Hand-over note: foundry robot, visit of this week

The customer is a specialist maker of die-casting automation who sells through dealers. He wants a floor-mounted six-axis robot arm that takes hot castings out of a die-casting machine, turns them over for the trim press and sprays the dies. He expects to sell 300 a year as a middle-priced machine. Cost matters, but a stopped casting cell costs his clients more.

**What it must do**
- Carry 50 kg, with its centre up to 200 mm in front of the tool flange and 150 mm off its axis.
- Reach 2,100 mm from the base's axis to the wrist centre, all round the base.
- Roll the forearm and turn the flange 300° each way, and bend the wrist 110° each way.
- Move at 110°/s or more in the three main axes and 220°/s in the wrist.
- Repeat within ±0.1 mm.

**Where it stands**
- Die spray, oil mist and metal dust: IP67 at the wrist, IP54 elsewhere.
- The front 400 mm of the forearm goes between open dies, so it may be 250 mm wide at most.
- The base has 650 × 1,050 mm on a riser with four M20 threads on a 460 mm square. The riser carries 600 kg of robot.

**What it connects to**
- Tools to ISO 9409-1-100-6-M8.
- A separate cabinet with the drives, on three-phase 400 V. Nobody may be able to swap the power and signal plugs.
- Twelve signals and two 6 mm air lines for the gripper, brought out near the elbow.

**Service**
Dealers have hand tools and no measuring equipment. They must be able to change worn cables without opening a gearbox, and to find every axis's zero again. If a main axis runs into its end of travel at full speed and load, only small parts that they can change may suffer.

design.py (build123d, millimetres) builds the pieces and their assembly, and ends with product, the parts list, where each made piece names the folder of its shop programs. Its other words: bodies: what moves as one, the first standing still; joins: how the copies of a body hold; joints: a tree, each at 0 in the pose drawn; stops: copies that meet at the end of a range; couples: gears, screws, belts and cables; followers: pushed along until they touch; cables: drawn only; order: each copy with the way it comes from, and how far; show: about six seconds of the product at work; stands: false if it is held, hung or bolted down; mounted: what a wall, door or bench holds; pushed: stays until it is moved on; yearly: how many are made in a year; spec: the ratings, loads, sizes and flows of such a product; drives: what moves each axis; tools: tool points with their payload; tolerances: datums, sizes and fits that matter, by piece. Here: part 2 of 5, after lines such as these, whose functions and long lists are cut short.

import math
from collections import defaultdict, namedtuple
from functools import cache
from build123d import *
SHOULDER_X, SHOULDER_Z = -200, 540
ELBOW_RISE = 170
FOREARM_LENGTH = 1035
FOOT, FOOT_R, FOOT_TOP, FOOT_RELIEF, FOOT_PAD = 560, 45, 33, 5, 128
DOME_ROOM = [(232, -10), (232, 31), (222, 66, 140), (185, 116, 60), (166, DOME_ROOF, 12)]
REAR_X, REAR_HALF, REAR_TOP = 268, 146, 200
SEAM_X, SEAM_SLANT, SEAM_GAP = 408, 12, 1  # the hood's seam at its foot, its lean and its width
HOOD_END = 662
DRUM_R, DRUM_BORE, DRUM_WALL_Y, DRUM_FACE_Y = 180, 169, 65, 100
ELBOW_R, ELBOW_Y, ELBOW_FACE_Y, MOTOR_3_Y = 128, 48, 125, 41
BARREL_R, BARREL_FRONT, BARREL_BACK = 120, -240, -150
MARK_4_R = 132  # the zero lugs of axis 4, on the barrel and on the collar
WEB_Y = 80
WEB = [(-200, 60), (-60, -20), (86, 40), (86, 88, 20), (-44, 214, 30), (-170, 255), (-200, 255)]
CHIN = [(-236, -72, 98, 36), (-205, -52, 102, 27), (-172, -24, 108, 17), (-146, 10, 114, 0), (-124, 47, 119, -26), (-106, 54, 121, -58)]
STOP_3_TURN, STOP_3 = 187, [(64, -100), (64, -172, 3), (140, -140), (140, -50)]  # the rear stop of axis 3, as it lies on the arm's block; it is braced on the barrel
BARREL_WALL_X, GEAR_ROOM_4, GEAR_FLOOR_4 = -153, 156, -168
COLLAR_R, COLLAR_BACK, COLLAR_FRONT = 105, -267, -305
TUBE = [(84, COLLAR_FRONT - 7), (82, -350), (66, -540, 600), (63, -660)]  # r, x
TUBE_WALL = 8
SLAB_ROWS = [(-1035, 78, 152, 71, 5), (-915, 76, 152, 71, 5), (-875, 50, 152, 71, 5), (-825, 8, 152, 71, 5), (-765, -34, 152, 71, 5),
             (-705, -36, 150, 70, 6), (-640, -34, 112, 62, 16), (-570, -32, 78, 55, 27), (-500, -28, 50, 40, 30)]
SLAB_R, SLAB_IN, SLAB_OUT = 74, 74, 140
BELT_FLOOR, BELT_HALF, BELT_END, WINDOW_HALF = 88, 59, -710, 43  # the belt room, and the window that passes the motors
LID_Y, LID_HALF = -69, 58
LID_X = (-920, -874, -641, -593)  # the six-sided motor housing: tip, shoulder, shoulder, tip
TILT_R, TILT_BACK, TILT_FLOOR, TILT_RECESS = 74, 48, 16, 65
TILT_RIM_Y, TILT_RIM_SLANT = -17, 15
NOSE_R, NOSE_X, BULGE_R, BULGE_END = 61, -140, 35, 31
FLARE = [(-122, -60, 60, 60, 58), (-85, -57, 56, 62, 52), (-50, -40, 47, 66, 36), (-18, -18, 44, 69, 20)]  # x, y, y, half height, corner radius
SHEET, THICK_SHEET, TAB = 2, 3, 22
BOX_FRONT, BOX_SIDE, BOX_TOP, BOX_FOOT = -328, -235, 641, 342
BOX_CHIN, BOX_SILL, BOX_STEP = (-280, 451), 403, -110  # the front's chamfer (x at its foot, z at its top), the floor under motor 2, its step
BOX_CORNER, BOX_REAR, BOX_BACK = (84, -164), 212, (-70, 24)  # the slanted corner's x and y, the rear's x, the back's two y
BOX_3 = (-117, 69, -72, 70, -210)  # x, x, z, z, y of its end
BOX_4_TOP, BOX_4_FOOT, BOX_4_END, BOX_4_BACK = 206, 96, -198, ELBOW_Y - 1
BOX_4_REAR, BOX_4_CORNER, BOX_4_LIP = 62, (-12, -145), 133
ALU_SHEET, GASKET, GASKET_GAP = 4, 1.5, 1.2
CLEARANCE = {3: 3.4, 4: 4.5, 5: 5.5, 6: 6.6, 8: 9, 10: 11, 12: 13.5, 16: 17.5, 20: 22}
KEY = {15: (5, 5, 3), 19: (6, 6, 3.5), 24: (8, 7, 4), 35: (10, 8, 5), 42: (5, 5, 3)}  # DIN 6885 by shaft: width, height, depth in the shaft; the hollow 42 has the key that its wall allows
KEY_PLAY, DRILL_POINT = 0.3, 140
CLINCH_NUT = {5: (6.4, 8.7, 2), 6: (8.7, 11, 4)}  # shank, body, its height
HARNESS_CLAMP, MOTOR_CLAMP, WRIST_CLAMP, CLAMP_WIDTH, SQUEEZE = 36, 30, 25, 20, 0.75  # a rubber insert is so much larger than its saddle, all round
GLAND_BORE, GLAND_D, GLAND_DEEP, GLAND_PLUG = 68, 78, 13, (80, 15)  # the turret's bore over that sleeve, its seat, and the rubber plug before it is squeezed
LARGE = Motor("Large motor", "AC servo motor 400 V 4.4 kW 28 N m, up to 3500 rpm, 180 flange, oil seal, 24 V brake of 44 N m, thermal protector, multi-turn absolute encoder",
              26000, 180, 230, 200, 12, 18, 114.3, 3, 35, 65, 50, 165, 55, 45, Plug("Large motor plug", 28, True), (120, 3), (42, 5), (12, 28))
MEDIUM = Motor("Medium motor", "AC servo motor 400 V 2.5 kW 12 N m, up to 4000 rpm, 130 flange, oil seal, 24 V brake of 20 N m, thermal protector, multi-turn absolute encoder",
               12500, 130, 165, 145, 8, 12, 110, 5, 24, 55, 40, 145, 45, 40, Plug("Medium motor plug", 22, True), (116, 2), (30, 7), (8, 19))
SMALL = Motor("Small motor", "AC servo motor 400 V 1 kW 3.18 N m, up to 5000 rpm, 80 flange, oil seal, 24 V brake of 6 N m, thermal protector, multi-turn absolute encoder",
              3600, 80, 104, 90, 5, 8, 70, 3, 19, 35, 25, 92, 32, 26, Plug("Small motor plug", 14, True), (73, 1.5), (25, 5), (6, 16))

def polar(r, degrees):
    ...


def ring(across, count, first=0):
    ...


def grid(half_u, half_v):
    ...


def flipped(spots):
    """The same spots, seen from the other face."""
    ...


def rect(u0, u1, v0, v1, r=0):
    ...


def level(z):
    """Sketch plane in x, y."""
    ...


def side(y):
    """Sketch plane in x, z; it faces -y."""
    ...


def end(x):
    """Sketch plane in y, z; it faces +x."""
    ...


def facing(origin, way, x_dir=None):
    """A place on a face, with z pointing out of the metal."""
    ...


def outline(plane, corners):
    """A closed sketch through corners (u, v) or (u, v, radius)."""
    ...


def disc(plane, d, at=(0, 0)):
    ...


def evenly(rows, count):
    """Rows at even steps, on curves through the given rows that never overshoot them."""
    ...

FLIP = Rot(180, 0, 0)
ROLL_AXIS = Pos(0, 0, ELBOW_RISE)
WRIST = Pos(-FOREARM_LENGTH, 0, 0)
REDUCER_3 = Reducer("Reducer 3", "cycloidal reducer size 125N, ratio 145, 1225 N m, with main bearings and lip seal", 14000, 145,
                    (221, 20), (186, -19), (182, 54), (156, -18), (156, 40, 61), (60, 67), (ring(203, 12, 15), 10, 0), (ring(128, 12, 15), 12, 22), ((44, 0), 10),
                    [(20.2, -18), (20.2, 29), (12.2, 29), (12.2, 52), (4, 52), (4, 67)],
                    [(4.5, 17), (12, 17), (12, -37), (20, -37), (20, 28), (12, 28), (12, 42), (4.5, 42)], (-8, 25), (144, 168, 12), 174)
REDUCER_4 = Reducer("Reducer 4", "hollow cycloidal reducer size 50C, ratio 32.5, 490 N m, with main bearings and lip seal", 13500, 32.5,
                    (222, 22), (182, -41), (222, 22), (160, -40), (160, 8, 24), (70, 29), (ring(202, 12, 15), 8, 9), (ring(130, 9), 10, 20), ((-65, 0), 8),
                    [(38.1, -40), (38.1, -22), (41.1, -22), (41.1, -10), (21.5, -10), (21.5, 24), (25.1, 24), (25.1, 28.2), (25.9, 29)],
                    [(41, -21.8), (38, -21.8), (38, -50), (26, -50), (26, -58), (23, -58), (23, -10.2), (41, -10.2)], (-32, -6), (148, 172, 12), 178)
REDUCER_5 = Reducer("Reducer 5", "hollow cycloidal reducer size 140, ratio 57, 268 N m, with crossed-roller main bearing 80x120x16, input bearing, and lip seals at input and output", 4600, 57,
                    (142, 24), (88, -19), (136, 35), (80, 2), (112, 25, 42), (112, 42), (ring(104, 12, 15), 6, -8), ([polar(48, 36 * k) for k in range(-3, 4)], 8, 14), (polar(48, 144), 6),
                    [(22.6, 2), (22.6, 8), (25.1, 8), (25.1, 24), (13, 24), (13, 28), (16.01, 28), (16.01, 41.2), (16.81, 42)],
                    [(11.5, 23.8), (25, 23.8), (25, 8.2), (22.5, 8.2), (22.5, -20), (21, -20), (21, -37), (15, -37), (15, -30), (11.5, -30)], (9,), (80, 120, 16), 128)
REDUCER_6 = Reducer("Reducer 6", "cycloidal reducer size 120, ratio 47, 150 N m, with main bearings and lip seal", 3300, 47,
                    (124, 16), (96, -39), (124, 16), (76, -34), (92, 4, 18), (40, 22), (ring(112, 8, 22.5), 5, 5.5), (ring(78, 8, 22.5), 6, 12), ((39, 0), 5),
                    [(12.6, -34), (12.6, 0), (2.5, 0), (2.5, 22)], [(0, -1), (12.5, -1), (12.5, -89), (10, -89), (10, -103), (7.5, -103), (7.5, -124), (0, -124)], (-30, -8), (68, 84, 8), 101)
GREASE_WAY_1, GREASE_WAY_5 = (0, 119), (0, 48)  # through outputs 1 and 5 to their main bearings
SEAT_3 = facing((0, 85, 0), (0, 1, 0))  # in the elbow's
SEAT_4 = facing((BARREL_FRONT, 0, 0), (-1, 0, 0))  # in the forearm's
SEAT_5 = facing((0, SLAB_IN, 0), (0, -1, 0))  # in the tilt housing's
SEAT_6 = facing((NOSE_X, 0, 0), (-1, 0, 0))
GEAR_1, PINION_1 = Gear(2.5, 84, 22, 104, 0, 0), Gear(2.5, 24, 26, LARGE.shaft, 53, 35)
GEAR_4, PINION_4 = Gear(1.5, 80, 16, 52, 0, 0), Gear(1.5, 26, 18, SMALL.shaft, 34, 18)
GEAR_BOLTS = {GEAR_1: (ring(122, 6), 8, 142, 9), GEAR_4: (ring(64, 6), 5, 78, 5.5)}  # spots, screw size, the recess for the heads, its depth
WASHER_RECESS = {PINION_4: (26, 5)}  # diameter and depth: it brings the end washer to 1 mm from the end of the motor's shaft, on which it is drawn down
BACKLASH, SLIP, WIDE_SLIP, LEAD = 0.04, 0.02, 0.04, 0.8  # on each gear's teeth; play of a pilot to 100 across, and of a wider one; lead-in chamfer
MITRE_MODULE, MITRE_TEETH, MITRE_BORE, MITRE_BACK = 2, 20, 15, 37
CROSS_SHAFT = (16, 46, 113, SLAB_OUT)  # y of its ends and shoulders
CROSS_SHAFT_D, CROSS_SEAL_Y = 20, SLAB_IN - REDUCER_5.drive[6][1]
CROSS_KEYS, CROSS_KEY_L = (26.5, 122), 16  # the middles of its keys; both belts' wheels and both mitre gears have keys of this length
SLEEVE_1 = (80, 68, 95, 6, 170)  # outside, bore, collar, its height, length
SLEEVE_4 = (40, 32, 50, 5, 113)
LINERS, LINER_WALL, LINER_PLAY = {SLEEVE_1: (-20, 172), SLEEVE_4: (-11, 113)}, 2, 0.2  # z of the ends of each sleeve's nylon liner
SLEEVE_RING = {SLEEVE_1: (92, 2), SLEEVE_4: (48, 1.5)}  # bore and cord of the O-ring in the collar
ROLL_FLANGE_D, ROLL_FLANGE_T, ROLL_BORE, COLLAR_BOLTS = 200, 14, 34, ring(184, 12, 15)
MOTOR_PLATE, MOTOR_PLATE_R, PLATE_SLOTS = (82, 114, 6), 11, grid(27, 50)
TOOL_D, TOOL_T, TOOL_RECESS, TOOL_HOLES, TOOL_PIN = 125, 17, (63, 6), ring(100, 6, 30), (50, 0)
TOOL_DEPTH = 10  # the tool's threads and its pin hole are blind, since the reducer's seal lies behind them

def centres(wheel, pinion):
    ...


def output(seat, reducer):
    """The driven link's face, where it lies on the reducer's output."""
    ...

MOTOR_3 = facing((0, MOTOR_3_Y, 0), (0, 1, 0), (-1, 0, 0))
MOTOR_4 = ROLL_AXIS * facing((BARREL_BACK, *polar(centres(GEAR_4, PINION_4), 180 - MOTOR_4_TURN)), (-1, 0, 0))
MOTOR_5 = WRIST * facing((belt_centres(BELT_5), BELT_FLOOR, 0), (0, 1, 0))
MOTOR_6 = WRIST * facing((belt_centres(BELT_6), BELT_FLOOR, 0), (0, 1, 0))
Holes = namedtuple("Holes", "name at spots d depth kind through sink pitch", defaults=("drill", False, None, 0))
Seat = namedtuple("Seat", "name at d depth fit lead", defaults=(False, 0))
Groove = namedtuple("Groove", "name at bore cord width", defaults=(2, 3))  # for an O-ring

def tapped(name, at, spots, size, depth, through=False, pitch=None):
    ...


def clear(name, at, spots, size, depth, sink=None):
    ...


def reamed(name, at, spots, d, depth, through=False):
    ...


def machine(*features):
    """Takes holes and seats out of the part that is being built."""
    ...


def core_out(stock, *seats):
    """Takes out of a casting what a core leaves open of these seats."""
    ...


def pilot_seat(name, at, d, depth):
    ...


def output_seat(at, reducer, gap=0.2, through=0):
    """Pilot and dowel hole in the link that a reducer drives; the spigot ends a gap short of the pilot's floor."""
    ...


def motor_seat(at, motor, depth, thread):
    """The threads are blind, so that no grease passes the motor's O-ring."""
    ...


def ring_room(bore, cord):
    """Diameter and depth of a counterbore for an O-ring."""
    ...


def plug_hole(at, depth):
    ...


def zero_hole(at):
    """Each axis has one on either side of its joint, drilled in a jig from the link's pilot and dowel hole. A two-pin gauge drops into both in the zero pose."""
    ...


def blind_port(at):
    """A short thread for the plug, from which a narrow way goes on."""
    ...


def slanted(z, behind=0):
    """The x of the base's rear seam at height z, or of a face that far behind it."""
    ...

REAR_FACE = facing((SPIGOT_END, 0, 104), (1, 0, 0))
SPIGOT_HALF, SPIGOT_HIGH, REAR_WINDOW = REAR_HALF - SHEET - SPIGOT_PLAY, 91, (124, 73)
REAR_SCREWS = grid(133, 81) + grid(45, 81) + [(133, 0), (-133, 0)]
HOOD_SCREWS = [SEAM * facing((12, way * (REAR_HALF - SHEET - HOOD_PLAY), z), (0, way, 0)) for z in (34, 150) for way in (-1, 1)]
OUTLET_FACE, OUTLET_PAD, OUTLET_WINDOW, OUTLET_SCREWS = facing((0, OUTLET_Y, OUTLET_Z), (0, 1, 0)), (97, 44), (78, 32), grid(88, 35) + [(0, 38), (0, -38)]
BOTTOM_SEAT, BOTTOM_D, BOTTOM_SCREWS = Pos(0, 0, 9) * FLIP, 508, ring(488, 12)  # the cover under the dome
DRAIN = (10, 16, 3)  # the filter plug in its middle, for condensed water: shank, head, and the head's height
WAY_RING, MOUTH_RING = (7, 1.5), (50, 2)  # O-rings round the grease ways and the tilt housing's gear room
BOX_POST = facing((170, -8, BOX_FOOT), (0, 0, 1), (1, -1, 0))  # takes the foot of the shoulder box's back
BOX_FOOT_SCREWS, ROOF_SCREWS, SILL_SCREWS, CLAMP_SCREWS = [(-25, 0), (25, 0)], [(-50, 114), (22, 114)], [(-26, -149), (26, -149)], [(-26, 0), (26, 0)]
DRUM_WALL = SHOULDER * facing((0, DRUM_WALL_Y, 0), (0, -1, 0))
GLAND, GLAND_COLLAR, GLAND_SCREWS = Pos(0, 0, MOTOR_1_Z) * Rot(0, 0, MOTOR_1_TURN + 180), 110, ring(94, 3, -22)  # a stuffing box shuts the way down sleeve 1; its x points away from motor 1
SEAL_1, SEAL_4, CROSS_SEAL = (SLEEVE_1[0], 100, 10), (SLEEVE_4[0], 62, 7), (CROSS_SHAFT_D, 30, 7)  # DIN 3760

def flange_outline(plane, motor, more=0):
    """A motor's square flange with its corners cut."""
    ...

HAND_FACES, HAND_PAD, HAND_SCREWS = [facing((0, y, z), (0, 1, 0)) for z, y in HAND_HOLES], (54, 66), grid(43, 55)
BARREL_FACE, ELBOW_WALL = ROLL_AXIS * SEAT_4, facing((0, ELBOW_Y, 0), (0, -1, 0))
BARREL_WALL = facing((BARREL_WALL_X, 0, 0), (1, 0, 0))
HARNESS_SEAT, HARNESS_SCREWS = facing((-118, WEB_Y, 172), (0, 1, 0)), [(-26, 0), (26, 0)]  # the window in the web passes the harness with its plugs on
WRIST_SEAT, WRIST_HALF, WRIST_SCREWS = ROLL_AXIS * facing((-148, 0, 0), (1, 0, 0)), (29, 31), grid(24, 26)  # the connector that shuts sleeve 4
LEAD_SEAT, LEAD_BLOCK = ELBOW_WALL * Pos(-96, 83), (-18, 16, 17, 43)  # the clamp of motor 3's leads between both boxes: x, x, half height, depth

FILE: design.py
BOX_3_SCREWS = [(-60, BOX_3[2] - 13), (0, BOX_3[2] - 13), (BOX_3[1] + 13, -35), (BOX_3[1] + 13, 35), (-10, BOX_3[3] + 13), (40, BOX_3[3] + 13)]
BOX_4_SCREWS = [(-70, BOX_4_TOP + 13), (15, BOX_4_TOP + 13), (-45, BOX_4_FOOT - 13), (-17, BOX_4_FOOT - 13)]
PORT_3_TURN = -94
ELBOW_PORTS = [BARREL_WALL * Pos(-28, ELBOW_RISE + 52), ELBOW_WALL * Pos(*polar(102, PORT_3_TURN))]  # both lie outside the boxes
PORT_3_WAY = Rot(0, -PORT_3_TURN, 0) * facing((88, SEAT_3.position.Y - 20, 0), (*polar(1, 143), 0), (0, 0, 1))  # from the floor of the reducer's pilot
ELBOW_EARTH = ELBOW_WALL * Pos(-78, 128) * Rot(0, 0, -90)
ELBOW_CUTS = {
    "reducer": [Seat("case room", SEAT_3 * Pos(0, 0, ELBOW_FACE_Y - SEAT_3.position.Y), 226, ELBOW_FACE_Y - SEAT_3.position.Y),
                pilot_seat("case pilot", SEAT_3, REDUCER_3.pilot[0], 20), tapped("case screws", SEAT_3, REDUCER_3.bolts[0], 10, 23)],
    "motor 3": motor_seat(MOTOR_3, MEDIUM, 25, 15),
    "front": [pilot_seat("case pilot", BARREL_FACE, REDUCER_4.pilot[0], 42), Seat("gear room", BARREL_FACE * Pos(0, 0, -42), GEAR_ROOM_4, GEAR_FLOOR_4 - BARREL_FRONT - 42),
              Seat("seal seat", BARREL_FACE * Pos(0, 0, BARREL_FRONT - GEAR_FLOOR_4), SEAL_4[1], SEAL_4[2] + 0.5, True, LEAD),
              Seat("sleeve way", BARREL_FACE * Pos(0, 0, BARREL_FRONT - GEAR_FLOOR_4), SLEEVE_4[0] + 4 + SLIP, 21, True), tapped("case screws", BARREL_FACE, REDUCER_4.bolts[0], 8, 20)],
    "motor 4": [*motor_seat(MOTOR_4, SMALL, 4, 10), Seat("pinion pocket", MOTOR_4 * FLIP, 46, 49)],
    "jig": [tapped("box 3 screws", ELBOW_WALL, BOX_3_SCREWS, 5, 10), tapped("box 4 screws", BARREL_WALL, BOX_4_SCREWS, 5, 10), plug_hole(ELBOW_PORTS[0], 17),
            Holes("grease way", PORT_3_WAY * Pos(0, 0, 4), [(0, 0)], 5, 18), blind_port(ELBOW_PORTS[1]), tapped("earth screw", ELBOW_EARTH, [(0, 0)], 5, 11),
            tapped("harness screws", HARNESS_SEAT, HARNESS_SCREWS, 5, 12), tapped("connector screws", WRIST_SEAT, WRIST_SCREWS, 4, 10), tapped("clamp screw", LEAD_SEAT, [(0, 0)], 5, 14),
            zero_hole(facing((ELBOW_R, 113, 0), (1, 0, 0))), zero_hole(ROLL_AXIS * Pos(-214, 0, MARK_4_R))],
    "window": [Seat("harness window", HARNESS_SEAT, 36, WEB_Y - ELBOW_Y + 1, lead=LEAD)],
}


@cache
def elbow_casting(stock=0):
    axis_4 = Axis(ROLL_AXIS.position, (1, 0, 0))
    with BuildPart() as elbow:
        revolve(outline(Plane.XY, [(0, ELBOW_Y), (ELBOW_R, ELBOW_Y, 6), (ELBOW_R, ELBOW_FACE_Y, 2), (0, ELBOW_FACE_Y)]), Axis.Y)
        extrude(outline(side(WEB_Y), WEB), WEB_Y - ELBOW_Y)
        loft([outline(end(x), rect(y0, y1, z, 110, 6)) for x, y0, y1, z in evenly(CHIN, 9)])
        revolve(ROLL_AXIS * outline(Plane.XY, [(BARREL_FRONT - stock, 0), (BARREL_FRONT - stock, BARREL_R - 7), (BARREL_FRONT + 3, BARREL_R - 7), (BARREL_FRONT + 3, BARREL_R + 1, 5),
                                               (BARREL_WALL_X, BARREL_R - 3, 12), (BARREL_WALL_X, 0)]), axis_4)
        extrude(outline(end(BARREL_WALL_X), rect(-128, -40, BOX_4_FOOT + 3, BOX_4_TOP - 1, 14)), -46)  # boss and pad of motor 4, pad of motor 3
        fillet(elbow.edges(Select.NEW), 5)
        extrude(ROLL_AXIS * outline(side(16), rect(-228, -184, BARREL_R - 8, MARK_4_R, 4)), 32)
        extrude(outline(Plane(WRIST_SEAT), rect(-WRIST_HALF[0], WRIST_HALF[0], -WRIST_HALF[1], WRIST_HALF[1], 5)), -6)
        loft([disc(Plane(WRIST_SEAT).offset(-z), SLEEVE_4[0] + 6 - 2 * z) for z in (0, 2)], mode=Mode.SUBTRACT)  # leads the connector's O-ring in
        extrude(flange_outline(Plane(MOTOR_4).offset(5), SMALL, 1), -5 - stock)
        extrude(flange_outline(Plane(MOTOR_3).offset(9), MEDIUM), -9 - stock)
        extrude(Rot(0, -STOP_3_TURN, 0) * outline(side(122), STOP_3), 47)
        extrude(outline(side(WEB_Y), [(-70, 128, 6), (10, 138, 6), (-62, 200, 8)]), 18, mode=Mode.SUBTRACT)  # pocket in the web
        extrude(outline(side(130), [(-212, 45, 5), (-184, 39, 5), (-184, 70, 5), (-196, 62), (-212, 62, 5)]), 130 - 8, mode=Mode.SUBTRACT)  # pockets in the chin; the rib between them backs the front stop
        extrude(outline(side(130), [(-158, 34, 5), (-136, 26, 5), (-120, 78, 5), (-158, 78, 5)]), 130 - 62, mode=Mode.SUBTRACT)
        if stock:
            core_out(stock, *ELBOW_CUTS["reducer"][:2], *ELBOW_CUTS["front"][:2], ELBOW_CUTS["motor 3"][0]._replace(depth=40))
    return elbow.part


def make_elbow_housing():
    with BuildPart() as elbow:
        add(elbow_casting())
        machine(*sum(ELBOW_CUTS.values(), []))
    return elbow.part


# ==== Forearm
ROLL_FACE = output(SEAT_4, REDUCER_4)
COLLAR_SEAT = ROLL_FACE * Pos(0, 0, -ROLL_FLANGE_T)
COVER_FACE, LID_FACE, BELT_FACE = facing((0, SLAB_OUT, 0), (0, 1, 0)), facing((0, LID_Y, 0), (0, -1, 0)), facing((0, BELT_FLOOR, 0), (0, 1, 0))
COVER_RIM, COLLAR_PLAY = 11, 0.12
BRIDGE_SCREWS = [polar(52, turn) for turn in (90, 180, 270)]
COVER_SCREWS = ([(x, way * (BELT_HALF + 6)) for x in range(-FOREARM_LENGTH, BELT_END - 20, 75) for way in (1, -1)] + [(BELT_END + 5.5, z) for z in (-32, 32)]
                + [(u - FOREARM_LENGTH, v) for u, v in (polar(BELT_HALF + 6, 150), polar(BELT_HALF + 6, 210))])
LID_ROW, LID_INSET = 4, 5  # screws along each side of the motor lid, close enough to keep its gasket squeezed between them; the end ones lie this far from its shoulders
LID_PITCH = (LID_X[2] - LID_X[1] - 2 * LID_INSET) / (LID_ROW - 1)
LID_SCREWS = [(LID_X[0] + 11, 0), (LID_X[3] - 11, 0)] + [(LID_X[1] + LID_INSET + k * LID_PITCH, way * (LID_HALF - 6.5)) for k in range(LID_ROW) for way in (1, -1)]
HOSE_PAD, PURGE_PORT = facing((-520, -75, 0), (0, -1, 0)), facing((-747, 116, -SLAB_ROWS[4][3]), (0, 0, -1))
LEAD_BRIDGE = facing((-652, WRIST_CLAMP / 2, 0), (0, -1, 0), (0, 0, 1))  # takes the clamp of the wrist motors' leads, which are coiled from here to the elbow
FOREARM_EARTH = LEAD_BRIDGE * Pos(40, 0) * Rot(0, 0, -90)
FRONT_PADS, TOP_BOSS = [facing((-900, 14, way * 25.2), (-LID_HALF, 0, way * (LID_X[1] - LID_X[0])), (0, 1, 0)) for way in (-1, 1)], Pos(-716, 5, 73)
COLLAR_GROOVE, CASE_5_GROOVE = Groove("collar seal", COLLAR_SEAT, 160), Groove("case seal", WRIST * SEAT_5, 122)  # they keep water from the screw holes and the bore
FOREARM_CUTS = {
    "collar": [Seat("collar pilot", facing((COLLAR_BACK, 0, 0), (1, 0, 0)), ROLL_FLANGE_D + COLLAR_PLAY, COLLAR_BACK - COLLAR_SEAT.position.X, True, LEAD),
               clear("collar screws", COLLAR_SEAT, COLLAR_BOLTS, 8, COLLAR_SEAT.position.X - COLLAR_FRONT), COLLAR_GROOVE],
    "belt": [tapped("cover screws", COVER_FACE, COVER_SCREWS, 4, 11), *[tapped("motor plate screws", at, PLATE_SLOTS, 6, 12) for at in (MOTOR_5, MOTOR_6)],
             clear("case screws", WRIST * BELT_FACE, REDUCER_5.bolts[0], 6, BELT_FLOOR - SLAB_IN)],
    "lid": [pilot_seat("case pilot", WRIST * SEAT_5, REDUCER_5.pilot[0], BELT_FLOOR - SLAB_IN + 1), CASE_5_GROOVE, tapped("lid screws", LID_FACE, LID_SCREWS, 4, 10),
            tapped("hose clamp screws", HOSE_PAD, [(0, -22), (0, 22)], 6, 9)],
    "jig": [tapped("clamp screws", LEAD_BRIDGE, CLAMP_SCREWS, 5, 12, True), plug_hole(PURGE_PORT, SLAB_ROWS[4][3] - BELT_HALF),  # the belt room is dry; this port takes purge air
            tapped("earth screw", FOREARM_EARTH, [(0, 0)], 5, 12, True), tapped("hose clamp screw", TOP_BOSS, [(0, 0)], 6, 10),
            tapped("bridge screws", WRIST * BELT_FACE, BRIDGE_SCREWS, 5, BELT_FLOOR - SLAB_IN, True),
            zero_hole(Pos((COLLAR_BACK + COLLAR_FRONT) / 2, 0, MARK_4_R)), zero_hole(WRIST * facing((0, 82, -SLAB_R), (0, 0, -1)))],
}


def lid_outline(less=0):
    """The six-sided motor housing seen from the side, or a line that far inside it."""
    tip, front, back, tail = LID_X
    slope = (front - tip) / LID_HALF
    point, shoulder = less * math.hypot(1, slope), less * (math.hypot(1, slope) - slope)
    return [(tip + point, 0, 6), (front + shoulder, less - LID_HALF, 6), (back - shoulder, less - LID_HALF, 6), (tail - point, 0, 6), (back - shoulder, LID_HALF - less, 6), (front + shoulder, LID_HALF - less, 6)]


def belt_outline(more=0):
    """The belt room seen from the side, or a line that far outside it."""
    half = BELT_HALF + more
    return [(-FOREARM_LENGTH - half, -half, half), (BELT_END + more, -half, 11 + more), (BELT_END + more, half, 11 + more), (-FOREARM_LENGTH - half, half, half)]


@cache
def forearm_body(stock=0):
    with BuildPart() as forearm:
        loft([outline(end(x), rect(y0, y1, -h, h, r)) for x, y0, y1, h, r in evenly(SLAB_ROWS, 22)])
        extrude(outline(side(82), lid_outline()), 82 - LID_Y + stock)  # housing of motors 5 and 6
        fillet(forearm.edges(Select.NEW), 7)
        revolve(WRIST * outline(Plane.XY, [(0, SLAB_IN - stock), (SLAB_R, SLAB_IN - stock), (SLAB_R, 160), (0, 160)]), Axis(WRIST.position, (0, 1, 0)))
        split(bisect_by=side(SLAB_OUT + stock), keep=Keep.TOP)
        revolve(outline(Plane.XY, [(COLLAR_BACK + stock, 0), (COLLAR_BACK + stock, COLLAR_R), (COLLAR_FRONT - stock, COLLAR_R), (COLLAR_FRONT - stock, TUBE[0][0]),
                                   *[(x, r, *more) for r, x, *more in TUBE], (-780, 54), (-780, 0)]), Axis.X)
        extrude(outline(Plane(HOSE_PAD), rect(-10, 10, -32, 32, 9.5)), -22)  # pad for a tool's hose clamp
        fillet(forearm.edges(Select.NEW), 5)
        extrude(outline(side(14), rect(COLLAR_FRONT + 4, COLLAR_BACK - 4, COLLAR_R - 3, MARK_4_R, 4)), 28)
        for at in FRONT_PADS:
            extrude(outline(Plane(at).offset(4), rect(-20, 20, -19, 19, 4)), -6)
        extrude(disc(Plane(TOP_BOSS), 18), -8)
    return forearm.part


@cache
def forearm_room(stock=0):
    """The bore, the motor room and the belt room"""
    with BuildPart() as room:
        revolve(outline(Plane.XY, [(-250, 0), (-250, TUBE[0][0] - TUBE_WALL), (-310, TUBE[0][0] - TUBE_WALL), (-480, 61), (-560, 52), (-640, 49), (-640, 0)]), Axis.X)
        extrude(outline(side(60), lid_outline(7)), 60 - LID_Y - 16)
        extrude(outline(side(LID_Y + 20), lid_outline(13)), 40)
        extrude(outline(side(100), rect(-884, BELT_END - 1, -WINDOW_HALF, WINDOW_HALF, 5)), 45)
        extrude(outline(side(SLAB_OUT + 20), belt_outline(-stock)), SLAB_OUT + 20 - BELT_FLOOR - stock)
        extrude(outline(side(SLAB_OUT), rect(-FOREARM_LENGTH + 38, -880, -38, 38, 6)), SLAB_OUT - BELT_FLOOR)
        extrude(WRIST * disc(side(SLAB_OUT), REDUCER_5.pilot[0] - 8), SLAB_OUT - SLAB_IN + 8)
        extrude(outline(end(BELT_END - 6), rect(10, 118, -42, 42, 8)), 20)
        loft([outline(end(x), rect(10, y, -h, h, r)) for x, y, h, r in ((BELT_END + 10, 122, 58, 8), (-670, 116, 56, 12), (-620, 88, 50, 16), (-560, 58, 40, 20))])
        extrude(outline(Plane(LEAD_BRIDGE), rect(-70, 70, -10, 10)), -12, mode=Mode.SUBTRACT)
    return room.part


def make_forearm():
    with BuildPart() as forearm:
        add(forearm_body())
        add(forearm_room(), mode=Mode.SUBTRACT)
        machine(*sum(FOREARM_CUTS.values(), []))
    return forearm.part

# ==== Tilt housing
TILT_FACE, TILT_SEAT = output(SEAT_5, REDUCER_5), facing((0, TILT_FLOOR, 0), (0, -1, 0))
TILT_TOP, SKIRT = facing((0, TILT_BACK, 0), (0, 1, 0)), 11  # the drum reaches so far over the nose of reducer 5, and shields its seal
TILT_PORT = Rot(0, 40, 0) * facing((0, 23, -TILT_R - 14), (0, 0, -1))
TILT_INLET = TILT_SEAT * Pos(*GREASE_WAY_5)  # the grease of reducers 5 and 6 leaves through the mitre gears' room, by the port under the drum
NOSE_BEARING, CROSS_BEARING = (20, 47, 14), (15, 32, 9)  # 6204 and 6002
# Circlip DIN 472 32 x 1.2: the 6002 slides into reducer 5's output, and is held between it and a shoulder
Circlip = namedtuple("Circlip", "t groove slot width lug gap hole")
CIRCLIP = Circlip(1.2, 33.7, 1.3, 3.2, 5.4, 6.6, 2.5)
NOSE_SEAT_X = -MITRE_BACK - NOSE_BEARING[2] - 5  # the 6204 passes a wider bore, and slides into its seat
NOSE_DEEP, RETAINER_SCREWS = 44, ring(62, 3)  # a retainer on the floor of the reducer's pilot holds its outer ring against the mitre gear's thrust
NOSE_FLOOR = SEAT_6 * Pos(0, 0, -NOSE_DEEP)
TILT_CUTS = {
    "back": [Seat("case room", TILT_TOP * Pos(0, 0, 14), REDUCER_5.flange[0] + 4, 14), Seat("skirt", TILT_TOP, REDUCER_5.nose[0] + 2, SKIRT),
             pilot_seat("output pilot", TILT_TOP * Pos(0, 0, -SKIRT), REDUCER_5.head[0], TILT_BACK - SKIRT - TILT_FACE.position.Y),
             Seat("gear room", TILT_FACE, 46, 24), Seat("seal seat", TILT_FACE, *ring_room(*MOUTH_RING)), output_seat(TILT_FACE, REDUCER_5)[1],
             Holes("grease way", TILT_FACE, flipped([GREASE_WAY_5]), 5, 8, sink=ring_room(*WAY_RING))],
    "nose": [pilot_seat("case pilot", SEAT_6, REDUCER_6.pilot[0], NOSE_DEEP), Seat("bearing way", NOSE_FLOOR, NOSE_BEARING[1] + 2, NOSE_SEAT_X - NOSE_X - NOSE_DEEP),
             Seat("bearing seat", SEAT_6 * Pos(0, 0, NOSE_X - NOSE_SEAT_X), NOSE_BEARING[1] + SLIP, -NOSE_SEAT_X - MITRE_BACK, True),
             Seat("gear room", SEAT_6 * Pos(0, 0, NOSE_X + MITRE_BACK), 44, MITRE_BACK - 9), tapped("case screws", SEAT_6, REDUCER_6.bolts[0], 5, 12),
             tapped("retainer screws", NOSE_FLOOR, RETAINER_SCREWS, 4, 10)],
    "recess": [clear("output screws", TILT_SEAT, REDUCER_5.out_bolts[0], 8, TILT_FACE.position.Y - TILT_FLOOR, (14.5, 2)), blind_port(TILT_INLET)],
    "jig": [Holes("grease way", TILT_PORT, [(0, 0)], 5, 68), blind_port(TILT_PORT), tapped("hose clamp screw", Pos(-92, 0, NOSE_R + 1), [(0, 0)], 6, 10),
            zero_hole(facing((0, 26, -TILT_R), (0, 0, -1))), zero_hole(facing((NOSE_X + 10, -NOSE_R, 0), (0, -1, 0)))],
}


@cache
def tilt_casting(stock=0):
    with BuildPart() as tilt:
        revolve(outline(Plane.XY, [(0, -55), (TILT_R, -55), (TILT_R, TILT_BACK, 2), (0, TILT_BACK)]), Axis.Y)
        split(bisect_by=Plane((0, TILT_RIM_Y, 0), (0, 0, 1), (*polar(1, 90 + TILT_RIM_SLANT), 0)), keep=Keep.TOP)
        loft([outline(end(x), rect(y0, y1, -h, h, r)) for x, y0, y1, h, r in evenly(FLARE, 6)])
        fillet(tilt.edges(Select.NEW), 8)
        revolve(outline(Plane.XY, [(0, -70), (TILT_RECESS + 2, -70), (TILT_RECESS, TILT_FLOOR, 5), (0, TILT_FLOOR)]), Axis.Y, mode=Mode.SUBTRACT)
        revolve(outline(Plane.XY, [(NOSE_X - stock, 0), (NOSE_X - stock, NOSE_R), (-120, NOSE_R), (-112, NOSE_R - 6), (-72, BULGE_R + 12), (-52, BULGE_R + 1, 20),
                                   (BULGE_END, BULGE_R - 1, 8), (BULGE_END, 0)]), Axis.X)
        extrude(disc(Plane(TILT_PORT), 18), -19)  # boss of the grease port
        if stock:
            core_out(stock, *TILT_CUTS["nose"][:4], *TILT_CUTS["back"][1:4])
    return tilt.part


def make_tilt_housing():
    with BuildPart() as tilt:
        add(tilt_casting())
        machine(*sum(TILT_CUTS.values(), []))
    return tilt.part


# ==== Sheet pieces. Every bend has an inside radius of one thickness.
def bend_up(panels, inside, t=SHEET):
    """Adds flat panels, given by their corners on the outer face, and a bend wherever one shares an edge with the next."""
    panels = [[Vector(*p) for p in panel] for panel in panels]
    normals = [Face(Wire.make_polygon(panel)).normal_at() for panel in panels]
    normals = [n if n.dot(panel[0] - Vector(*inside)) > 0 else -n for n, panel in zip(normals, panels)]
    flats, bends = [list(panel) for panel in panels], []
    for k in range(len(panels) - 1):
        a, b = [p for p in panels[k] if p in panels[k + 1]]
        axis, angle = normals[k].cross(normals[k + 1]).normalized(), normals[k].get_angle(normals[k + 1])
        setback, spans = 2 * t * math.tan(math.radians(angle) / 2), []
        for j, inward in ((k, normals[k].cross(axis)), (k + 1, axis.cross(normals[k + 1]))):
            for p in (a, b):
                i = panels[j].index(p)
                way = next(q for q in (panels[j][i - 1], panels[j][(i + 1) % len(panels[j])]) if q not in (a, b)) - p
                flats[j][i] = p + way * (setback / way.dot(inward))
            spans.append(sorted((flats[j][panels[j].index(p)] - a).dot(axis) for p in (a, b)))
        start, stop = (a + normals[k].cross(axis) * setback + axis * s for s in (max(s[0] for s in spans), min(s[1] for s in spans)))
        bends.append((Face(Wire.make_polygon([start, stop, stop - normals[k] * t, start - normals[k] * t])), Axis(start - normals[k] * 2 * t, axis), angle))
    for flat, normal in zip(flats, normals):
        extrude(Face(Wire.make_polygon(flat)), t, dir=-normal)
    for section, axis, angle in bends:
        revolve(section, axis, angle)


def add_tab(origin, out, up, width, height, t=SHEET):
    """Adds a square flange to the edge at origin, which looks toward out; it rises toward up."""
    section = [(0, 0), (t, 0, t), (t, height), (2 * t, height), (2 * t, -t, 2 * t), (0, -t)]
    extrude(facing(origin, up, out) * outline(side(width / 2), section), width)


def punch(at, spots, d, depth=8):
    extrude([disc(Plane(at).offset(depth / 2), d, spot) for spot in spots], -depth, mode=Mode.SUBTRACT)


def inset(corners, by):
    """The polygon that lies so far to the left of each side of this one."""
    points, out = [Vector(*c) for c in corners], []
    for k, point in enumerate(points):
        a, b = ((q - p).normalized().rotate(Axis.Z, 90) for p, q in ((points[k - 1], point), (point, points[(k + 1) % len(points)])))
        out.append(tuple(point + (a + b) * (by / (1 + a.dot(b))))[:2])
    return out


def upright(a, b, z0, z1):
    return [(*a, z0), (*b, z0), (*b, z1), (*a, z1)]


def make_hood():
    top = [(slanted(REAR_TOP, SEAM_GAP), y, REAR_TOP) for y in (-REAR_HALF, REAR_HALF)] + [(HOOD_END, y, REAR_TOP) for y in (REAR_HALF, -REAR_HALF)]
    sides = [[top[a], top[b], (HOOD_END, y, FOOT_RELIEF), (slanted(FOOT_RELIEF, SEAM_GAP), y, FOOT_RELIEF)] for a, b, y in ((0, 3, -REAR_HALF), (1, 2, REAR_HALF))]
    with BuildPart() as hood:
        bend_up([sides[0], top, sides[1]], (500, 0, 100))
        for at in HOOD_SCREWS:
            punch(at, [(0, 0)], CLEARANCE[5])
    return hood.part


def make_hood_end():
    half, top = REAR_HALF - SHEET, REAR_TOP - SHEET
    with BuildPart() as plate:  # the notch passes the cables to the cabinet
        extrude(outline(Plane.XY, [(-half, FOOT_RELIEF), (-70, FOOT_RELIEF), (-70, 70, 20), (70, 70, 20), (70, FOOT_RELIEF), (half, FOOT_RELIEF), (half, top, SHEET), (-half, top, SHEET)]), SHEET)
    return plate.part


# The connector plate
PLATE_HALF, PLATE_T = (141, 88), 5
HEAVY_SPOTS, HEAVY_SCREWS, HEAVY_WINDOW = [(-52, -34), (-52, 34)], grid(51.5, 16), (41, 17.5)  # power, then signal: size 16B housings
USER_SPOT, AIR_SPOTS, EARTH_SPOT, BRACKET_SCREWS = (32, -50), [(66, -50), (92, -50)], (50, 40), [(40, -6), (80, -6)]
USER_THREAD, AIR_THREAD = 20, 12
PLATE_TOP, PANEL = Pos(0, 0, PLATE_T), REAR_FACE * Pos(0, 0, GASKET_GAP)
PLATE_TAPS = [tapped("connector screws", PLATE_TOP, [(x + u, y + v) for x, y in HEAVY_SPOTS for u, v in HEAVY_SCREWS], 4, PLATE_T, True),
              tapped("earth and bracket screws", PLATE_TOP, [EARTH_SPOT, *BRACKET_SCREWS], 5, PLATE_T, True)]
# The battery board stands on the inside of the side outlet's lid, behind its gasket
BOARD, BOARD_SCREWS, CELL_ROWS, BOARD_PLUG, STANDOFF = (80, 56, 1.6), grid(35, 23), (0, 18), (-20, -18), 10
LID_TAPS = tapped("standoffs", PLATE_TOP, BOARD_SCREWS, 3, PLATE_T, True)


def flat_piece(corners, t, spots=(), d=0, window=None):
    with BuildPart() as plate:
        extrude(outline(Plane.XY, corners), t)
        if window:
            extrude(outline(Plane.XY, window), t, mode=Mode.SUBTRACT)
        if spots:
            punch(Location(), spots, d, 2 * t)
    return plate.part


def centred(half, r):
    return rect(-half[0], half[0], -half[1], half[1], r)


def make_connector_plate():
    with BuildPart() as plate:
        add(flat_piece(centred(PLATE_HALF, 6), PLATE_T, REAR_SCREWS, CLEARANCE[6]))
        extrude([Pos(*spot) * outline(Plane.XY, centred(HEAVY_WINDOW, 2)) for spot in HEAVY_SPOTS], PLATE_T, mode=Mode.SUBTRACT)
        for spots, d in (([USER_SPOT], USER_THREAD + 0.4), (AIR_SPOTS, AIR_THREAD + 0.4)):
            punch(Location(), spots, d, 2 * PLATE_T)
        machine(*PLATE_TAPS)
    return plate.part


def make_connector_gasket():
    return flat_piece(centred(PLATE_HALF, 6), GASKET, REAR_SCREWS, CLEARANCE[6], centred(REAR_WINDOW, 12))


def make_outlet_lid():
    with BuildPart() as lid:
        add(flat_piece(centred(OUTLET_PAD, 6), PLATE_T, OUTLET_SCREWS, CLEARANCE[5]))
        machine(LID_TAPS)
    return lid.part


def make_outlet_gasket():
    return flat_piece(centred(OUTLET_PAD, 6), GASKET, OUTLET_SCREWS, CLEARANCE[5], centred(OUTLET_WINDOW, 16))


def round_piece(t, bore):
    with BuildPart() as plate:
        extrude(disc(Plane.XY, BOTTOM_D), t)
        punch(Location(), BOTTOM_SCREWS, CLEARANCE[5], 2 * t)
        punch(Location(), [(0, 0)], bore, 2 * t)
    return plate.part


def make_bottom_cover():
    return round_piece(SHEET, DRAIN[0])


def make_bottom_gasket():
    return round_piece(GASKET, 2 * DOME_ROOM[0][0] + 2)


# The bracket reaches from the connector plate into the duct, and comes out with it. The leads hang under it in two clamps
BRACKET_Z, BRACKET_X = 79, 272
BRACKET_CLAMPS = [facing((BRACKET_X, y, BRACKET_Z), (0, 0, -1), (0, 1, 0)) for y in (15, -57)]  # of the harness, and of the leads of motors 1 and 2
BRACKET_NUTS = Holes("clinch nuts", Pos(BRACKET_X, 0, BRACKET_Z + THICK_SHEET), [(0, at.position.Y + u) for at in BRACKET_CLAMPS for u, _ in CLAMP_SCREWS], CLINCH_NUT[5][0], THICK_SHEET, through=True)


def make_harness_bracket():
    root, (near, far), tip, heel = PANEL.position.X - 2 * THICK_SHEET, (BRACKET_SCREWS[0][0] - 15, BRACKET_SCREWS[1][0] + 15), BRACKET_X - 16, BRACKET_X + 16
    with BuildPart() as bracket:
        extrude(outline(level(BRACKET_Z), [(root, near), (root, far), (root - 30, far), (tip, 54, 5), (tip, -93, 5), (heel, -93, 5), (heel, -10, 20), (heel + 40, near, 20)]), THICK_SHEET)
        add_tab((root, (near + far) / 2, BRACKET_Z + THICK_SHEET), (1, 0, 0), (0, 0, 1), far - near, 26, THICK_SHEET)
        punch(PANEL, BRACKET_SCREWS, CLEARANCE[5])
        machine(BRACKET_NUTS)
    return bracket.part


def make_gland_ring():
    flat = centres(GEAR_1, PINION_1) - LARGE.square / 2 - 0.5
    with BuildPart() as plate:  # its flat clears motor 1
        extrude(disc(Plane.XY, GLAND_COLLAR - 2), PLATE_T)
        split(bisect_by=end(-flat), keep=Keep.TOP)
        punch(Location(), [(0, 0)], GLAND_BORE, 2 * PLATE_T)
        punch(Location(), GLAND_SCREWS, CLEARANCE[5], 2 * PLATE_T)
    return plate.part


BOX_PLAN = [(BOX_FRONT, BOX_SIDE), (BOX_CORNER[0], BOX_SIDE), (BOX_REAR, BOX_CORNER[1]), (BOX_REAR, BOX_BACK[0])]
BOX_SPAN = (BOX_SIDE + SHEET, DRUM_WALL_Y - 2 * SHEET)  # y of the roof's and the floor's edges
BACK_PLAN = [(BOX_REAR - SHEET, BOX_BACK[0] - 38), (BOX_REAR - SHEET, BOX_BACK[0]), (BOX_REAR - SHEET + BOX_BACK[0] - BOX_BACK[1], BOX_BACK[1]), (-14, BOX_BACK[1])]
BACK_FACE, BACK_SCREWS = facing((BOX_REAR - SHEET, BOX_BACK[0] - 22, 0), (1, 0, 0)), [(0, 390), (0, 595)]
BACK_NUTS = Holes("clinch nuts", BACK_FACE, BACK_SCREWS, CLINCH_NUT[5][0], THICK_SHEET, through=True)


def make_shoulder_box_wall():
    flank = [(BOX_FRONT, BOX_TOP), (BOX_FRONT, BOX_CHIN[1]), (BOX_CHIN[0], BOX_SILL), (BOX_STEP - SHEET, BOX_SILL), (BOX_STEP - SHEET, BOX_FOOT), (BOX_CORNER[0], BOX_FOOT), (BOX_CORNER[0], BOX_TOP)]
    with BuildPart() as wall:
        bend_up([[(x, BOX_SIDE, z) for x, z in flank], *[upright(a, b, BOX_FOOT, BOX_TOP) for a, b in zip(BOX_PLAN[1:], BOX_PLAN[2:])]], (0, -100, 500))
        punch(BACK_FACE, BACK_SCREWS, CLEARANCE[5])
    return wall.part


def make_shoulder_box_roof():
    near, far = BOX_SPAN
    corner = inset([*BOX_PLAN, (BOX_FRONT, far)], SHEET + 0.2)[1:3]
    top = [(BOX_FRONT, near), (corner[0][0], near), (BACK_PLAN[1][0], corner[1][1]), *BACK_PLAN[1:3], (-70, BOX_BACK[1]), (-70, far), (BOX_FRONT, far)]
    with BuildPart() as roof:
        bend_up([[(*p, BOX_TOP) for p in top], upright((BOX_FRONT, near), (BOX_FRONT, far), BOX_CHIN[1] + 1.5, BOX_TOP)], (-200, -100, 540))
        add_tab((SHOULDER_X + (ROOF_SCREWS[0][0] + ROOF_SCREWS[1][0]) / 2, far, BOX_TOP), (0, 1, 0), (0, 0, 1), 104, TAB + 2)
        punch(DRUM_WALL, ROOF_SCREWS, CLEARANCE[6])
    return roof.part


def make_shoulder_box_floor():
    (near, far), edge = BOX_SPAN, BOX_STEP - 2 * SHEET
    section = [(BOX_FRONT, BOX_CHIN[1]), (BOX_CHIN[0], BOX_SILL), (edge, BOX_SILL)]
    with BuildPart() as floor:
        bend_up([[(a[0], near, a[1]), (b[0], near, b[1]), (b[0], far, b[1]), (a[0], far, a[1])] for a, b in zip(section, section[1:])], (-200, -100, 540))
        add_tab((edge, (near - 70) / 2, BOX_SILL), (1, 0, 0), (0, 0, -1), -70 - near, BOX_SILL - BOX_FOOT)
        add_tab((SHOULDER_X, far, BOX_SILL), (0, 1, 0), (0, 0, -1), 76, TAB - 1)
        punch(DRUM_WALL, SILL_SCREWS, CLEARANCE[6])
    return floor.part


def make_shoulder_box_back():
    foot, top, (a, b) = BOX_FOOT + 2 * THICK_SHEET, BOX_TOP - SHEET, BACK_PLAN[2:]
    post, line = BOX_POST.position, sum(BACK_PLAN[1])
    back = [(*a, foot), (a[0] - 22, a[1], foot), (a[0] - 22, a[1], 440), (*b, 440), (*b, top), (*a, top)]  # the notch passes the harness
    with BuildPart() as plate:
        bend_up([*[upright(p, q, foot, top) for p, q in zip(BACK_PLAN, BACK_PLAN[1:3])], back], (100, -100, 500), THICK_SHEET)
        add_tab(((line + post.X - post.Y) / 2, (line - post.X + post.Y) / 2, foot), (0, 0, -1), (1, 1, 0), 76, TAB + 5, THICK_SHEET)
        punch(BOX_POST, BOX_FOOT_SCREWS, CLEARANCE[6])
        machine(BACK_NUTS)
    return plate.part


LEAD_NOTCH = (LEAD_SEAT.position.X + LEAD_BLOCK[1] + 1, ELBOW_Y - LEAD_BLOCK[3] - 1)  # both boxes are open from this corner to their edges, and slide off past the leads' clamp
USER_SOCKET = facing((BARREL_WALL_X + SHEET, -147, 160), (-1, 0, 0))
AIR_OUTLETS = [Pos(-137, -121, BOX_4_TOP), Pos(-125, -141, BOX_4_TOP)]


def make_motor_3_box():
    x0, x1, z0, z1, tip = BOX_3
    root, section = ELBOW_Y - 2 * SHEET, [(x0, z1), (x0, z0), (x1, z0), (x1, z1)]
    with BuildPart() as box:
        bend_up([[(a[0], root, a[1]), (b[0], root, b[1]), (b[0], tip, b[1]), (a[0], tip, a[1])] for a, b in zip(section, section[1:])], (0, -100, 0))
        add_tab(((BOX_3_SCREWS[0][0] + BOX_3_SCREWS[1][0]) / 2, root, z0), (0, 1, 0), (0, 0, -1), 84, TAB)
        add_tab((x1, root, 0), (0, 1, 0), (1, 0, 0), 94, TAB)
        punch(ELBOW_WALL, BOX_3_SCREWS[:4], CLEARANCE[5])
    return box.part


def make_motor_3_cap():
    x0, x1, z0, z1, tip = BOX_3[0] + SHEET, BOX_3[1] - SHEET, BOX_3[2] + SHEET, BOX_3[3], BOX_3[4]
    root, nick = ELBOW_Y - 2 * SHEET, 1.3
    top = [(x0, LEAD_NOTCH[1]), LEAD_NOTCH, (LEAD_NOTCH[0], root), (x1, root), (x1, tip), (x0, tip)]
    face = [(x0, z1), (x0, z0 + nick), (x0 + nick, z0), (x1 - nick, z0), (x1, z0 + nick), (x1, z1)]
    with BuildPart() as cap:
        bend_up([[(x, y, z1) for x, y in top], [(x, tip, z) for x, z in face]], (0, -100, 0))
        add_tab(((BOX_3_SCREWS[4][0] + BOX_3_SCREWS[5][0]) / 2, root, z1), (0, 1, 0), (0, 0, 1), 74, TAB)
        punch(ELBOW_WALL, BOX_3_SCREWS[4:], CLEARANCE[5])
    return cap.part


BOX_4_FRONT = BARREL_WALL_X + SHEET
BOX_4_PLAN = [(BOX_4_FRONT, -124), (BOX_4_FRONT, BOX_4_END), (BOX_4_CORNER[0], BOX_4_END), (BOX_4_REAR, BOX_4_CORNER[1]), (BOX_4_REAR, BOX_4_BACK), (-48, BOX_4_BACK)]
BOX_4_INSIDE = inset([*BOX_4_PLAN[1:5], (BOX_4_FRONT, BOX_4_BACK)], SHEET)


def box_4_floor(y):
    """The height of the underside, which rises toward the box's end."""
    return BOX_4_FOOT + max(BOX_4_CORNER[1] - y, 0) * (BOX_4_LIP - BOX_4_FOOT) / (BOX_4_CORNER[1] - BOX_4_END)


def make_motor_4_box():
    panels = [[(*a, box_4_floor(a[1])), (*b, box_4_floor(b[1])), (*b, BOX_4_TOP), (*a, BOX_4_TOP)] for a, b in zip(BOX_4_PLAN, BOX_4_PLAN[1:])]
    panels[0].insert(1, (BOX_4_FRONT, BOX_4_CORNER[1], BOX_4_FOOT))
    with BuildPart() as box:
        bend_up(panels, (-50, -80, 160))
        punch(USER_SOCKET, [(0, 0)], USER_THREAD + 0.4)
    return box.part


def make_motor_4_roof():
    (front, back), step, first = BOX_4_INSIDE[-1], BOX_4_PLAN[-1][0], BOX_4_SCREWS[0][0] - 12
    with BuildPart() as roof:  # where the box has no back, the roof runs on to the web
        extrude(outline(level(BOX_4_TOP - SHEET), [*[(*p, SHEET) for p in BOX_4_INSIDE[:-1]], (step, back), (step, BOX_4_BACK), (front, BOX_4_BACK)]), SHEET)
        add_tab((front, (first + BOX_4_BACK) / 2, BOX_4_TOP), (-1, 0, 0), (0, 0, 1), BOX_4_BACK - first, TAB)
        extrude(outline(end(BARREL_WALL_X), rect(-45, -11, BOX_4_TOP + 8, BOX_4_TOP + 40, 6)), SHEET, mode=Mode.SUBTRACT)  # clears the grease plug
        punch(BARREL_WALL, BOX_4_SCREWS[:2], CLEARANCE[5])
        for at in AIR_OUTLETS:
            punch(at, [(0, 0)], AIR_THREAD + 0.4)
    return roof.part


def make_motor_4_floor():
    (front, tip), (corner, _), (rear, _), (_, back), _ = BOX_4_INSIDE
    knee, nick = [(front, BOX_4_CORNER[1], BOX_4_FOOT), (rear - 1.6, BOX_4_CORNER[1], BOX_4_FOOT)], 1.5
    notch = [(LEAD_NOTCH[0], back), LEAD_NOTCH, (front + 9, LEAD_NOTCH[1]), (front, -2)]
    slope = [(corner, tip + 0.2), (front + nick, tip + 0.2), (front, tip + nick)]
    with BuildPart() as floor:
        bend_up([[*knee, *[(x, y, BOX_4_FOOT) for x, y in ((rear, -130), (rear, back - nick), (rear - nick, back), *notch)]],
                 [*knee, *[(x, y, box_4_floor(y)) for x, y in slope]]], (-50, -80, 160))
        add_tab((front, (BOX_4_SCREWS[2][0] + BOX_4_SCREWS[3][0]) / 2, BOX_4_FOOT), (-1, 0, 0), (0, 0, -1), 50, TAB)
        punch(BARREL_WALL, BOX_4_SCREWS[2:], CLEARANCE[5])
    return floor.part


HAND_COVER_T = 5
HAND_TAPS = [tapped("clamp screws", Pos(0, 0, HAND_COVER_T), CLAMP_SCREWS, 5, HAND_COVER_T, True)]


def make_hand_hole_cover():
    with BuildPart() as cover:
        add(flat_piece(centred(HAND_PAD, 12), HAND_COVER_T, HAND_SCREWS, CLEARANCE[6]))
        machine(*HAND_TAPS)
    return cover.part


COUNTERSINK = 9.2  # for ISO 10642 M4


def cover_holes(spots):
    return clear("screws", Pos(0, 0, ALU_SHEET), spots, 4, ALU_SHEET)


def countersunk_cover(corners, spots):
    with BuildPart() as cover:
        extrude(outline(Plane.XY, corners), ALU_SHEET)
        with Locations(*[(*spot, ALU_SHEET) for spot in spots]):
            CounterSinkHole(CLEARANCE[4] / 2, COUNTERSINK / 2, counter_sink_angle=90)
    return cover.part


def make_belt_cover():
    return countersunk_cover(belt_outline(COVER_RIM + 1), COVER_SCREWS)


def make_belt_gasket():
    return flat_piece(belt_outline(COVER_RIM), GASKET, COVER_SCREWS, CLEARANCE[4], belt_outline())


def make_motor_lid():
    return countersunk_cover(lid_outline(), LID_SCREWS)


def make_motor_gasket():
    return flat_piece(lid_outline(), GASKET, LID_SCREWS, CLEARANCE[4], lid_outline(13))


def flank(module, teeth, backlash=BACKLASH):
    """One flank of a 20 degree involute tooth from root to tip: radius, and angle from the tooth's middle."""
    pitch, pressure = module * teeth / 2, math.radians(20)
    base, root, tip = pitch * math.cos(pressure), pitch - 1.25 * module, pitch + module
    at_base, start = (math.pi * module / 2 - backlash) / (2 * pitch) + math.tan(pressure) - pressure, max(base, root)
    radii = [start + (tip - start) * (k / 5) ** 1.4 for k in range(6)]
    return [(root, math.degrees(at_base))] * (root < base) + [(r, math.degrees(at_base - math.tan(a) + a)) for r in radii for a in [math.acos(min(base / r, 1))]]


def toothed(gear):
    curve, step, edges = flank(gear.module, gear.teeth), 360 / gear.teeth, []
    for k in range(gear.teeth):
        rise, fall = ([Vector(*polar(r, k * step + way * a)) for r, a in points] for way, points in ((-1, curve), (1, curve[::-1])))
        edges += [Edge.make_spline(rise[-6:]), Edge.make_three_point_arc(rise[-1], polar(curve[-1][0], k * step), fall[0]), Edge.make_spline(fall[:6]),
                  Edge.make_three_point_arc(fall[-1], polar(curve[0][0], (k + 0.5) * step), polar(curve[0][0], (k + 1) * step - curve[0][1]))]
        if len(curve) > 6:
            edges += [Edge.make_line(*rise[:2]), Edge.make_line(*fall[-2:])]
    return Face(Wire(edges))


def key_top(shaft):
    return shaft / 2 + KEY[shaft][1] - KEY[shaft][2]


def hub_keyway(shaft, z0, z1):
    extrude(outline(level(z0), rect(0, key_top(shaft) + KEY_PLAY, -KEY[shaft][0] / 2, KEY[shaft][0] / 2)), z1 - z0, mode=Mode.SUBTRACT)


def shaft_keyway(shaft, z, length):
    width, height, depth = KEY[shaft]
    extrude(outline(end(shaft / 2 - depth), rect(-width / 2, width / 2, z - length / 2, z + length / 2, width / 2)), height, mode=Mode.SUBTRACT)


def gear_holes(gear):
    spots, size, _, sunk = GEAR_BOLTS[gear]
    return clear("hub screws", Pos(0, 0, gear.width - sunk), spots, size, gear.width - sunk)


def gear_recess(gear):
    d, sunk = WASHER_RECESS[gear] if gear.hub else GEAR_BOLTS[gear][2:]
    return [(d / 2, gear.width), (d / 2, gear.width - sunk + 1), (d / 2 - 1, gear.width - sunk)]


def spur_gear(gear):
    r, back = (gear.bore + SLIP) / 2, -gear.hub_l
    with BuildPart() as wheel:
        extrude(toothed(gear), gear.width, dir=(0, 0, 1))
        if gear.hub:
            extrude(disc(Plane.XY, gear.hub), back)
        revolve(outline(Plane.XZ, [(0, back), (r + LEAD, back), (r, back + LEAD), (r, gear.width), (0, gear.width)]), Axis.Z, mode=Mode.SUBTRACT)
        if gear in GEAR_BOLTS or gear in WASHER_RECESS:
            revolve(outline(Plane.XZ, [(0, gear.width), *gear_recess(gear), (0, gear_recess(gear)[-1][1])]), Axis.Z, mode=Mode.SUBTRACT)
        if gear.hub:
            hub_keyway(gear.bore, back, gear.width)
        else:
            machine(gear_holes(gear))
    return wheel.part


def make_centre_gear_1():
    return spur_gear(GEAR_1)


def make_pinion_1():
    return spur_gear(PINION_1)


def make_centre_gear_4():
    return spur_gear(GEAR_4)


def make_pinion_4():
    return spur_gear(PINION_4)


def sleeve_section(sizes):
    """The long chamfer leads it through its lip seal, and the short ones spare the cables."""
    r, bore, collar, height, length = sizes[0] / 2, sizes[1] / 2, sizes[2] / 2, sizes[3], sizes[4]
    return [(bore, LEAD), (bore + LEAD, 0), (collar, 0), (collar, height), (r, height), (r, length - 4), (r - 1.5, length), (bore + LEAD, length), (bore, length - LEAD)]


def sleeve_groove(sizes):
    """The radius of its floor, and the z of its flanks."""
    (bore, cord), middle = SLEEVE_RING[sizes], sizes[3] / 2
    return bore / 2, middle - 0.7 * cord, middle + 0.7 * cord


def sleeve(sizes):
    floor, *flanks = sleeve_groove(sizes)
    with BuildPart() as tube:
        revolve(outline(Plane.XZ, sleeve_section(sizes)), Axis.Z)
        revolve(outline(Plane.XZ, rect(floor, sizes[2] / 2, *flanks)), Axis.Z, mode=Mode.SUBTRACT)
    return tube.part


def make_cable_sleeve_1():
    return sleeve(SLEEVE_1)


def make_cable_sleeve_4():
    return sleeve(SLEEVE_4)


def liner(sizes):
    """The leads touch nylon only."""
    r = (sizes[1] - LINER_PLAY) / 2
    with BuildPart() as tube:
        revolve(outline(Plane.XZ, rect(r - LINER_WALL, r, *LINERS[sizes])), Axis.Z)
    return tube.part


def make_sleeve_liner_1():
    return liner(SLEEVE_1)


def make_sleeve_liner_4():
    return liner(SLEEVE_4)


ROLL_SEAT, ROLL_PIN = output_seat(FLIP, REDUCER_4, through=ROLL_FLANGE_T)
ROLL_GROOVE = Groove("output seal", FLIP, 146)
ROLL_HOLES = [ROLL_PIN, clear("output screws", FLIP, REDUCER_4.out_bolts[0], 10, ROLL_FLANGE_T), tapped("collar screws", FLIP, COLLAR_BOLTS, 8, ROLL_FLANGE_T, True)]


def make_roll_flange():
    r = ROLL_FLANGE_D / 2
    with BuildPart() as flange:
        revolve(outline(Plane.XZ, [(ROLL_BORE / 2, 0), (r, 0), (r, ROLL_FLANGE_T - LEAD), (r - LEAD, ROLL_FLANGE_T), (ROLL_BORE / 2, ROLL_FLANGE_T)]), Axis.Z)
        machine(ROLL_SEAT, ROLL_GROOVE, *ROLL_HOLES)
    return flange.part


TOOL_FACE = Pos(0, 0, TOOL_T)

TOOL_CUTS = {"face": [clear("output screws", TOOL_FACE, REDUCER_6.out_bolts[0], 6, TOOL_T, (11, 7)), tapped("tool screws", TOOL_FACE, TOOL_HOLES, 8, TOOL_DEPTH),
                      reamed("tool pin", TOOL_FACE, [TOOL_PIN], 8, TOOL_DEPTH)],
             "back": [output_seat(FLIP, REDUCER_6)[1]], "jig": [zero_hole(facing((-TOOL_D / 2, 0, TOOL_T / 2), (-1, 0, 0)))]}


def tool_flange_section():
    r, bore, recess, floor = TOOL_D / 2, (REDUCER_6.spigot[0] + SLIP) / 2, TOOL_RECESS[0] / 2, TOOL_T - TOOL_RECESS[1]
    return [(bore + LEAD, 0), (r - LEAD, 0), (r, LEAD), (r, TOOL_T - LEAD), (r - LEAD, TOOL_T), (recess + 0.5, TOOL_T), (recess, TOOL_T - 0.5), (recess, floor), (bore, floor), (bore, LEAD)]


def make_tool_flange():
    with BuildPart() as flange:
        revolve(outline(Plane.XZ, tool_flange_section()), Axis.Z)
        machine(*sum(TOOL_CUTS.values(), []))
    return flange.part


RETAINER = (72, 46.9, 41, NOSE_SEAT_X - NOSE_X - NOSE_DEEP + 5)  # flange, tube, bore, and the tube's length


def retainer_section():
    """Its flange lies on z = 0, and its tube ends on the 6204's outer ring."""
    flange, tube, bore, length = RETAINER[0] / 2, RETAINER[1] / 2, RETAINER[2] / 2, RETAINER[3]
    return [(bore, -length), (tube - 0.5, -length), (tube, 0.5 - length), (tube, 0), (flange, 0), (flange, ALU_SHEET), (bore, ALU_SHEET)]


def make_bearing_retainer():
    with BuildPart() as retainer:
        revolve(outline(Plane.XZ, retainer_section()), Axis.Z)
        with Locations(*[(*spot, ALU_SHEET) for spot in RETAINER_SCREWS]):
            CounterSinkHole(CLEARANCE[4] / 2, COUNTERSINK / 2, counter_sink_angle=90)
    return retainer.part


def cross_shaft_section():
    """It goes in pulley's end first, and the cone at that shoulder leads it through the lip seal."""
    z0, z1, z2, z3 = CROSS_SHAFT
    r, body = MITRE_BORE / 2, CROSS_SHAFT_D / 2
    return [(0, z0), (r - LEAD, z0), (r, z0 + LEAD), (r, z1), (body, z1), (body, z2 - 3), (body - 1, z2), (r, z2), (r, z3 - LEAD), (r - LEAD, z3), (0, z3)]


def make_cross_shaft():
    with BuildPart() as shaft:
        revolve(outline(Plane.XZ, cross_shaft_section()), Axis.Z)
        for z in CROSS_KEYS:
            shaft_keyway(MITRE_BORE, z, CROSS_KEY_L)
    return shaft.part


BRIDGE_HEIGHT, BRIDGE_R, BRIDGE_FLAT = SLAB_OUT - BELT_FLOOR, BELT_HALF - 0.5, 22
BRIDGE_FOOT, BRIDGE_ARCH = 13, 7  # it stands on three feet between the heads of the reducer's screws
BRIDGE_HOLES = clear("screws", Pos(0, 0, BRIDGE_HEIGHT), BRIDGE_SCREWS, 5, BRIDGE_HEIGHT, (9.5, 5.5))


def bridge_section():
    pilot, seat, roof = (REDUCER_5.pilot[0] + SLIP) / 2, (CROSS_BEARING[1] + SLIP) / 2, BRIDGE_HEIGHT - CROSS_BEARING[2]
    return [(pilot + LEAD, 0), (pilot, LEAD), (pilot, roof), (seat + LEAD, roof), (seat, roof + LEAD), (seat, BRIDGE_HEIGHT), (BRIDGE_R, BRIDGE_HEIGHT), (BRIDGE_R, 0)]
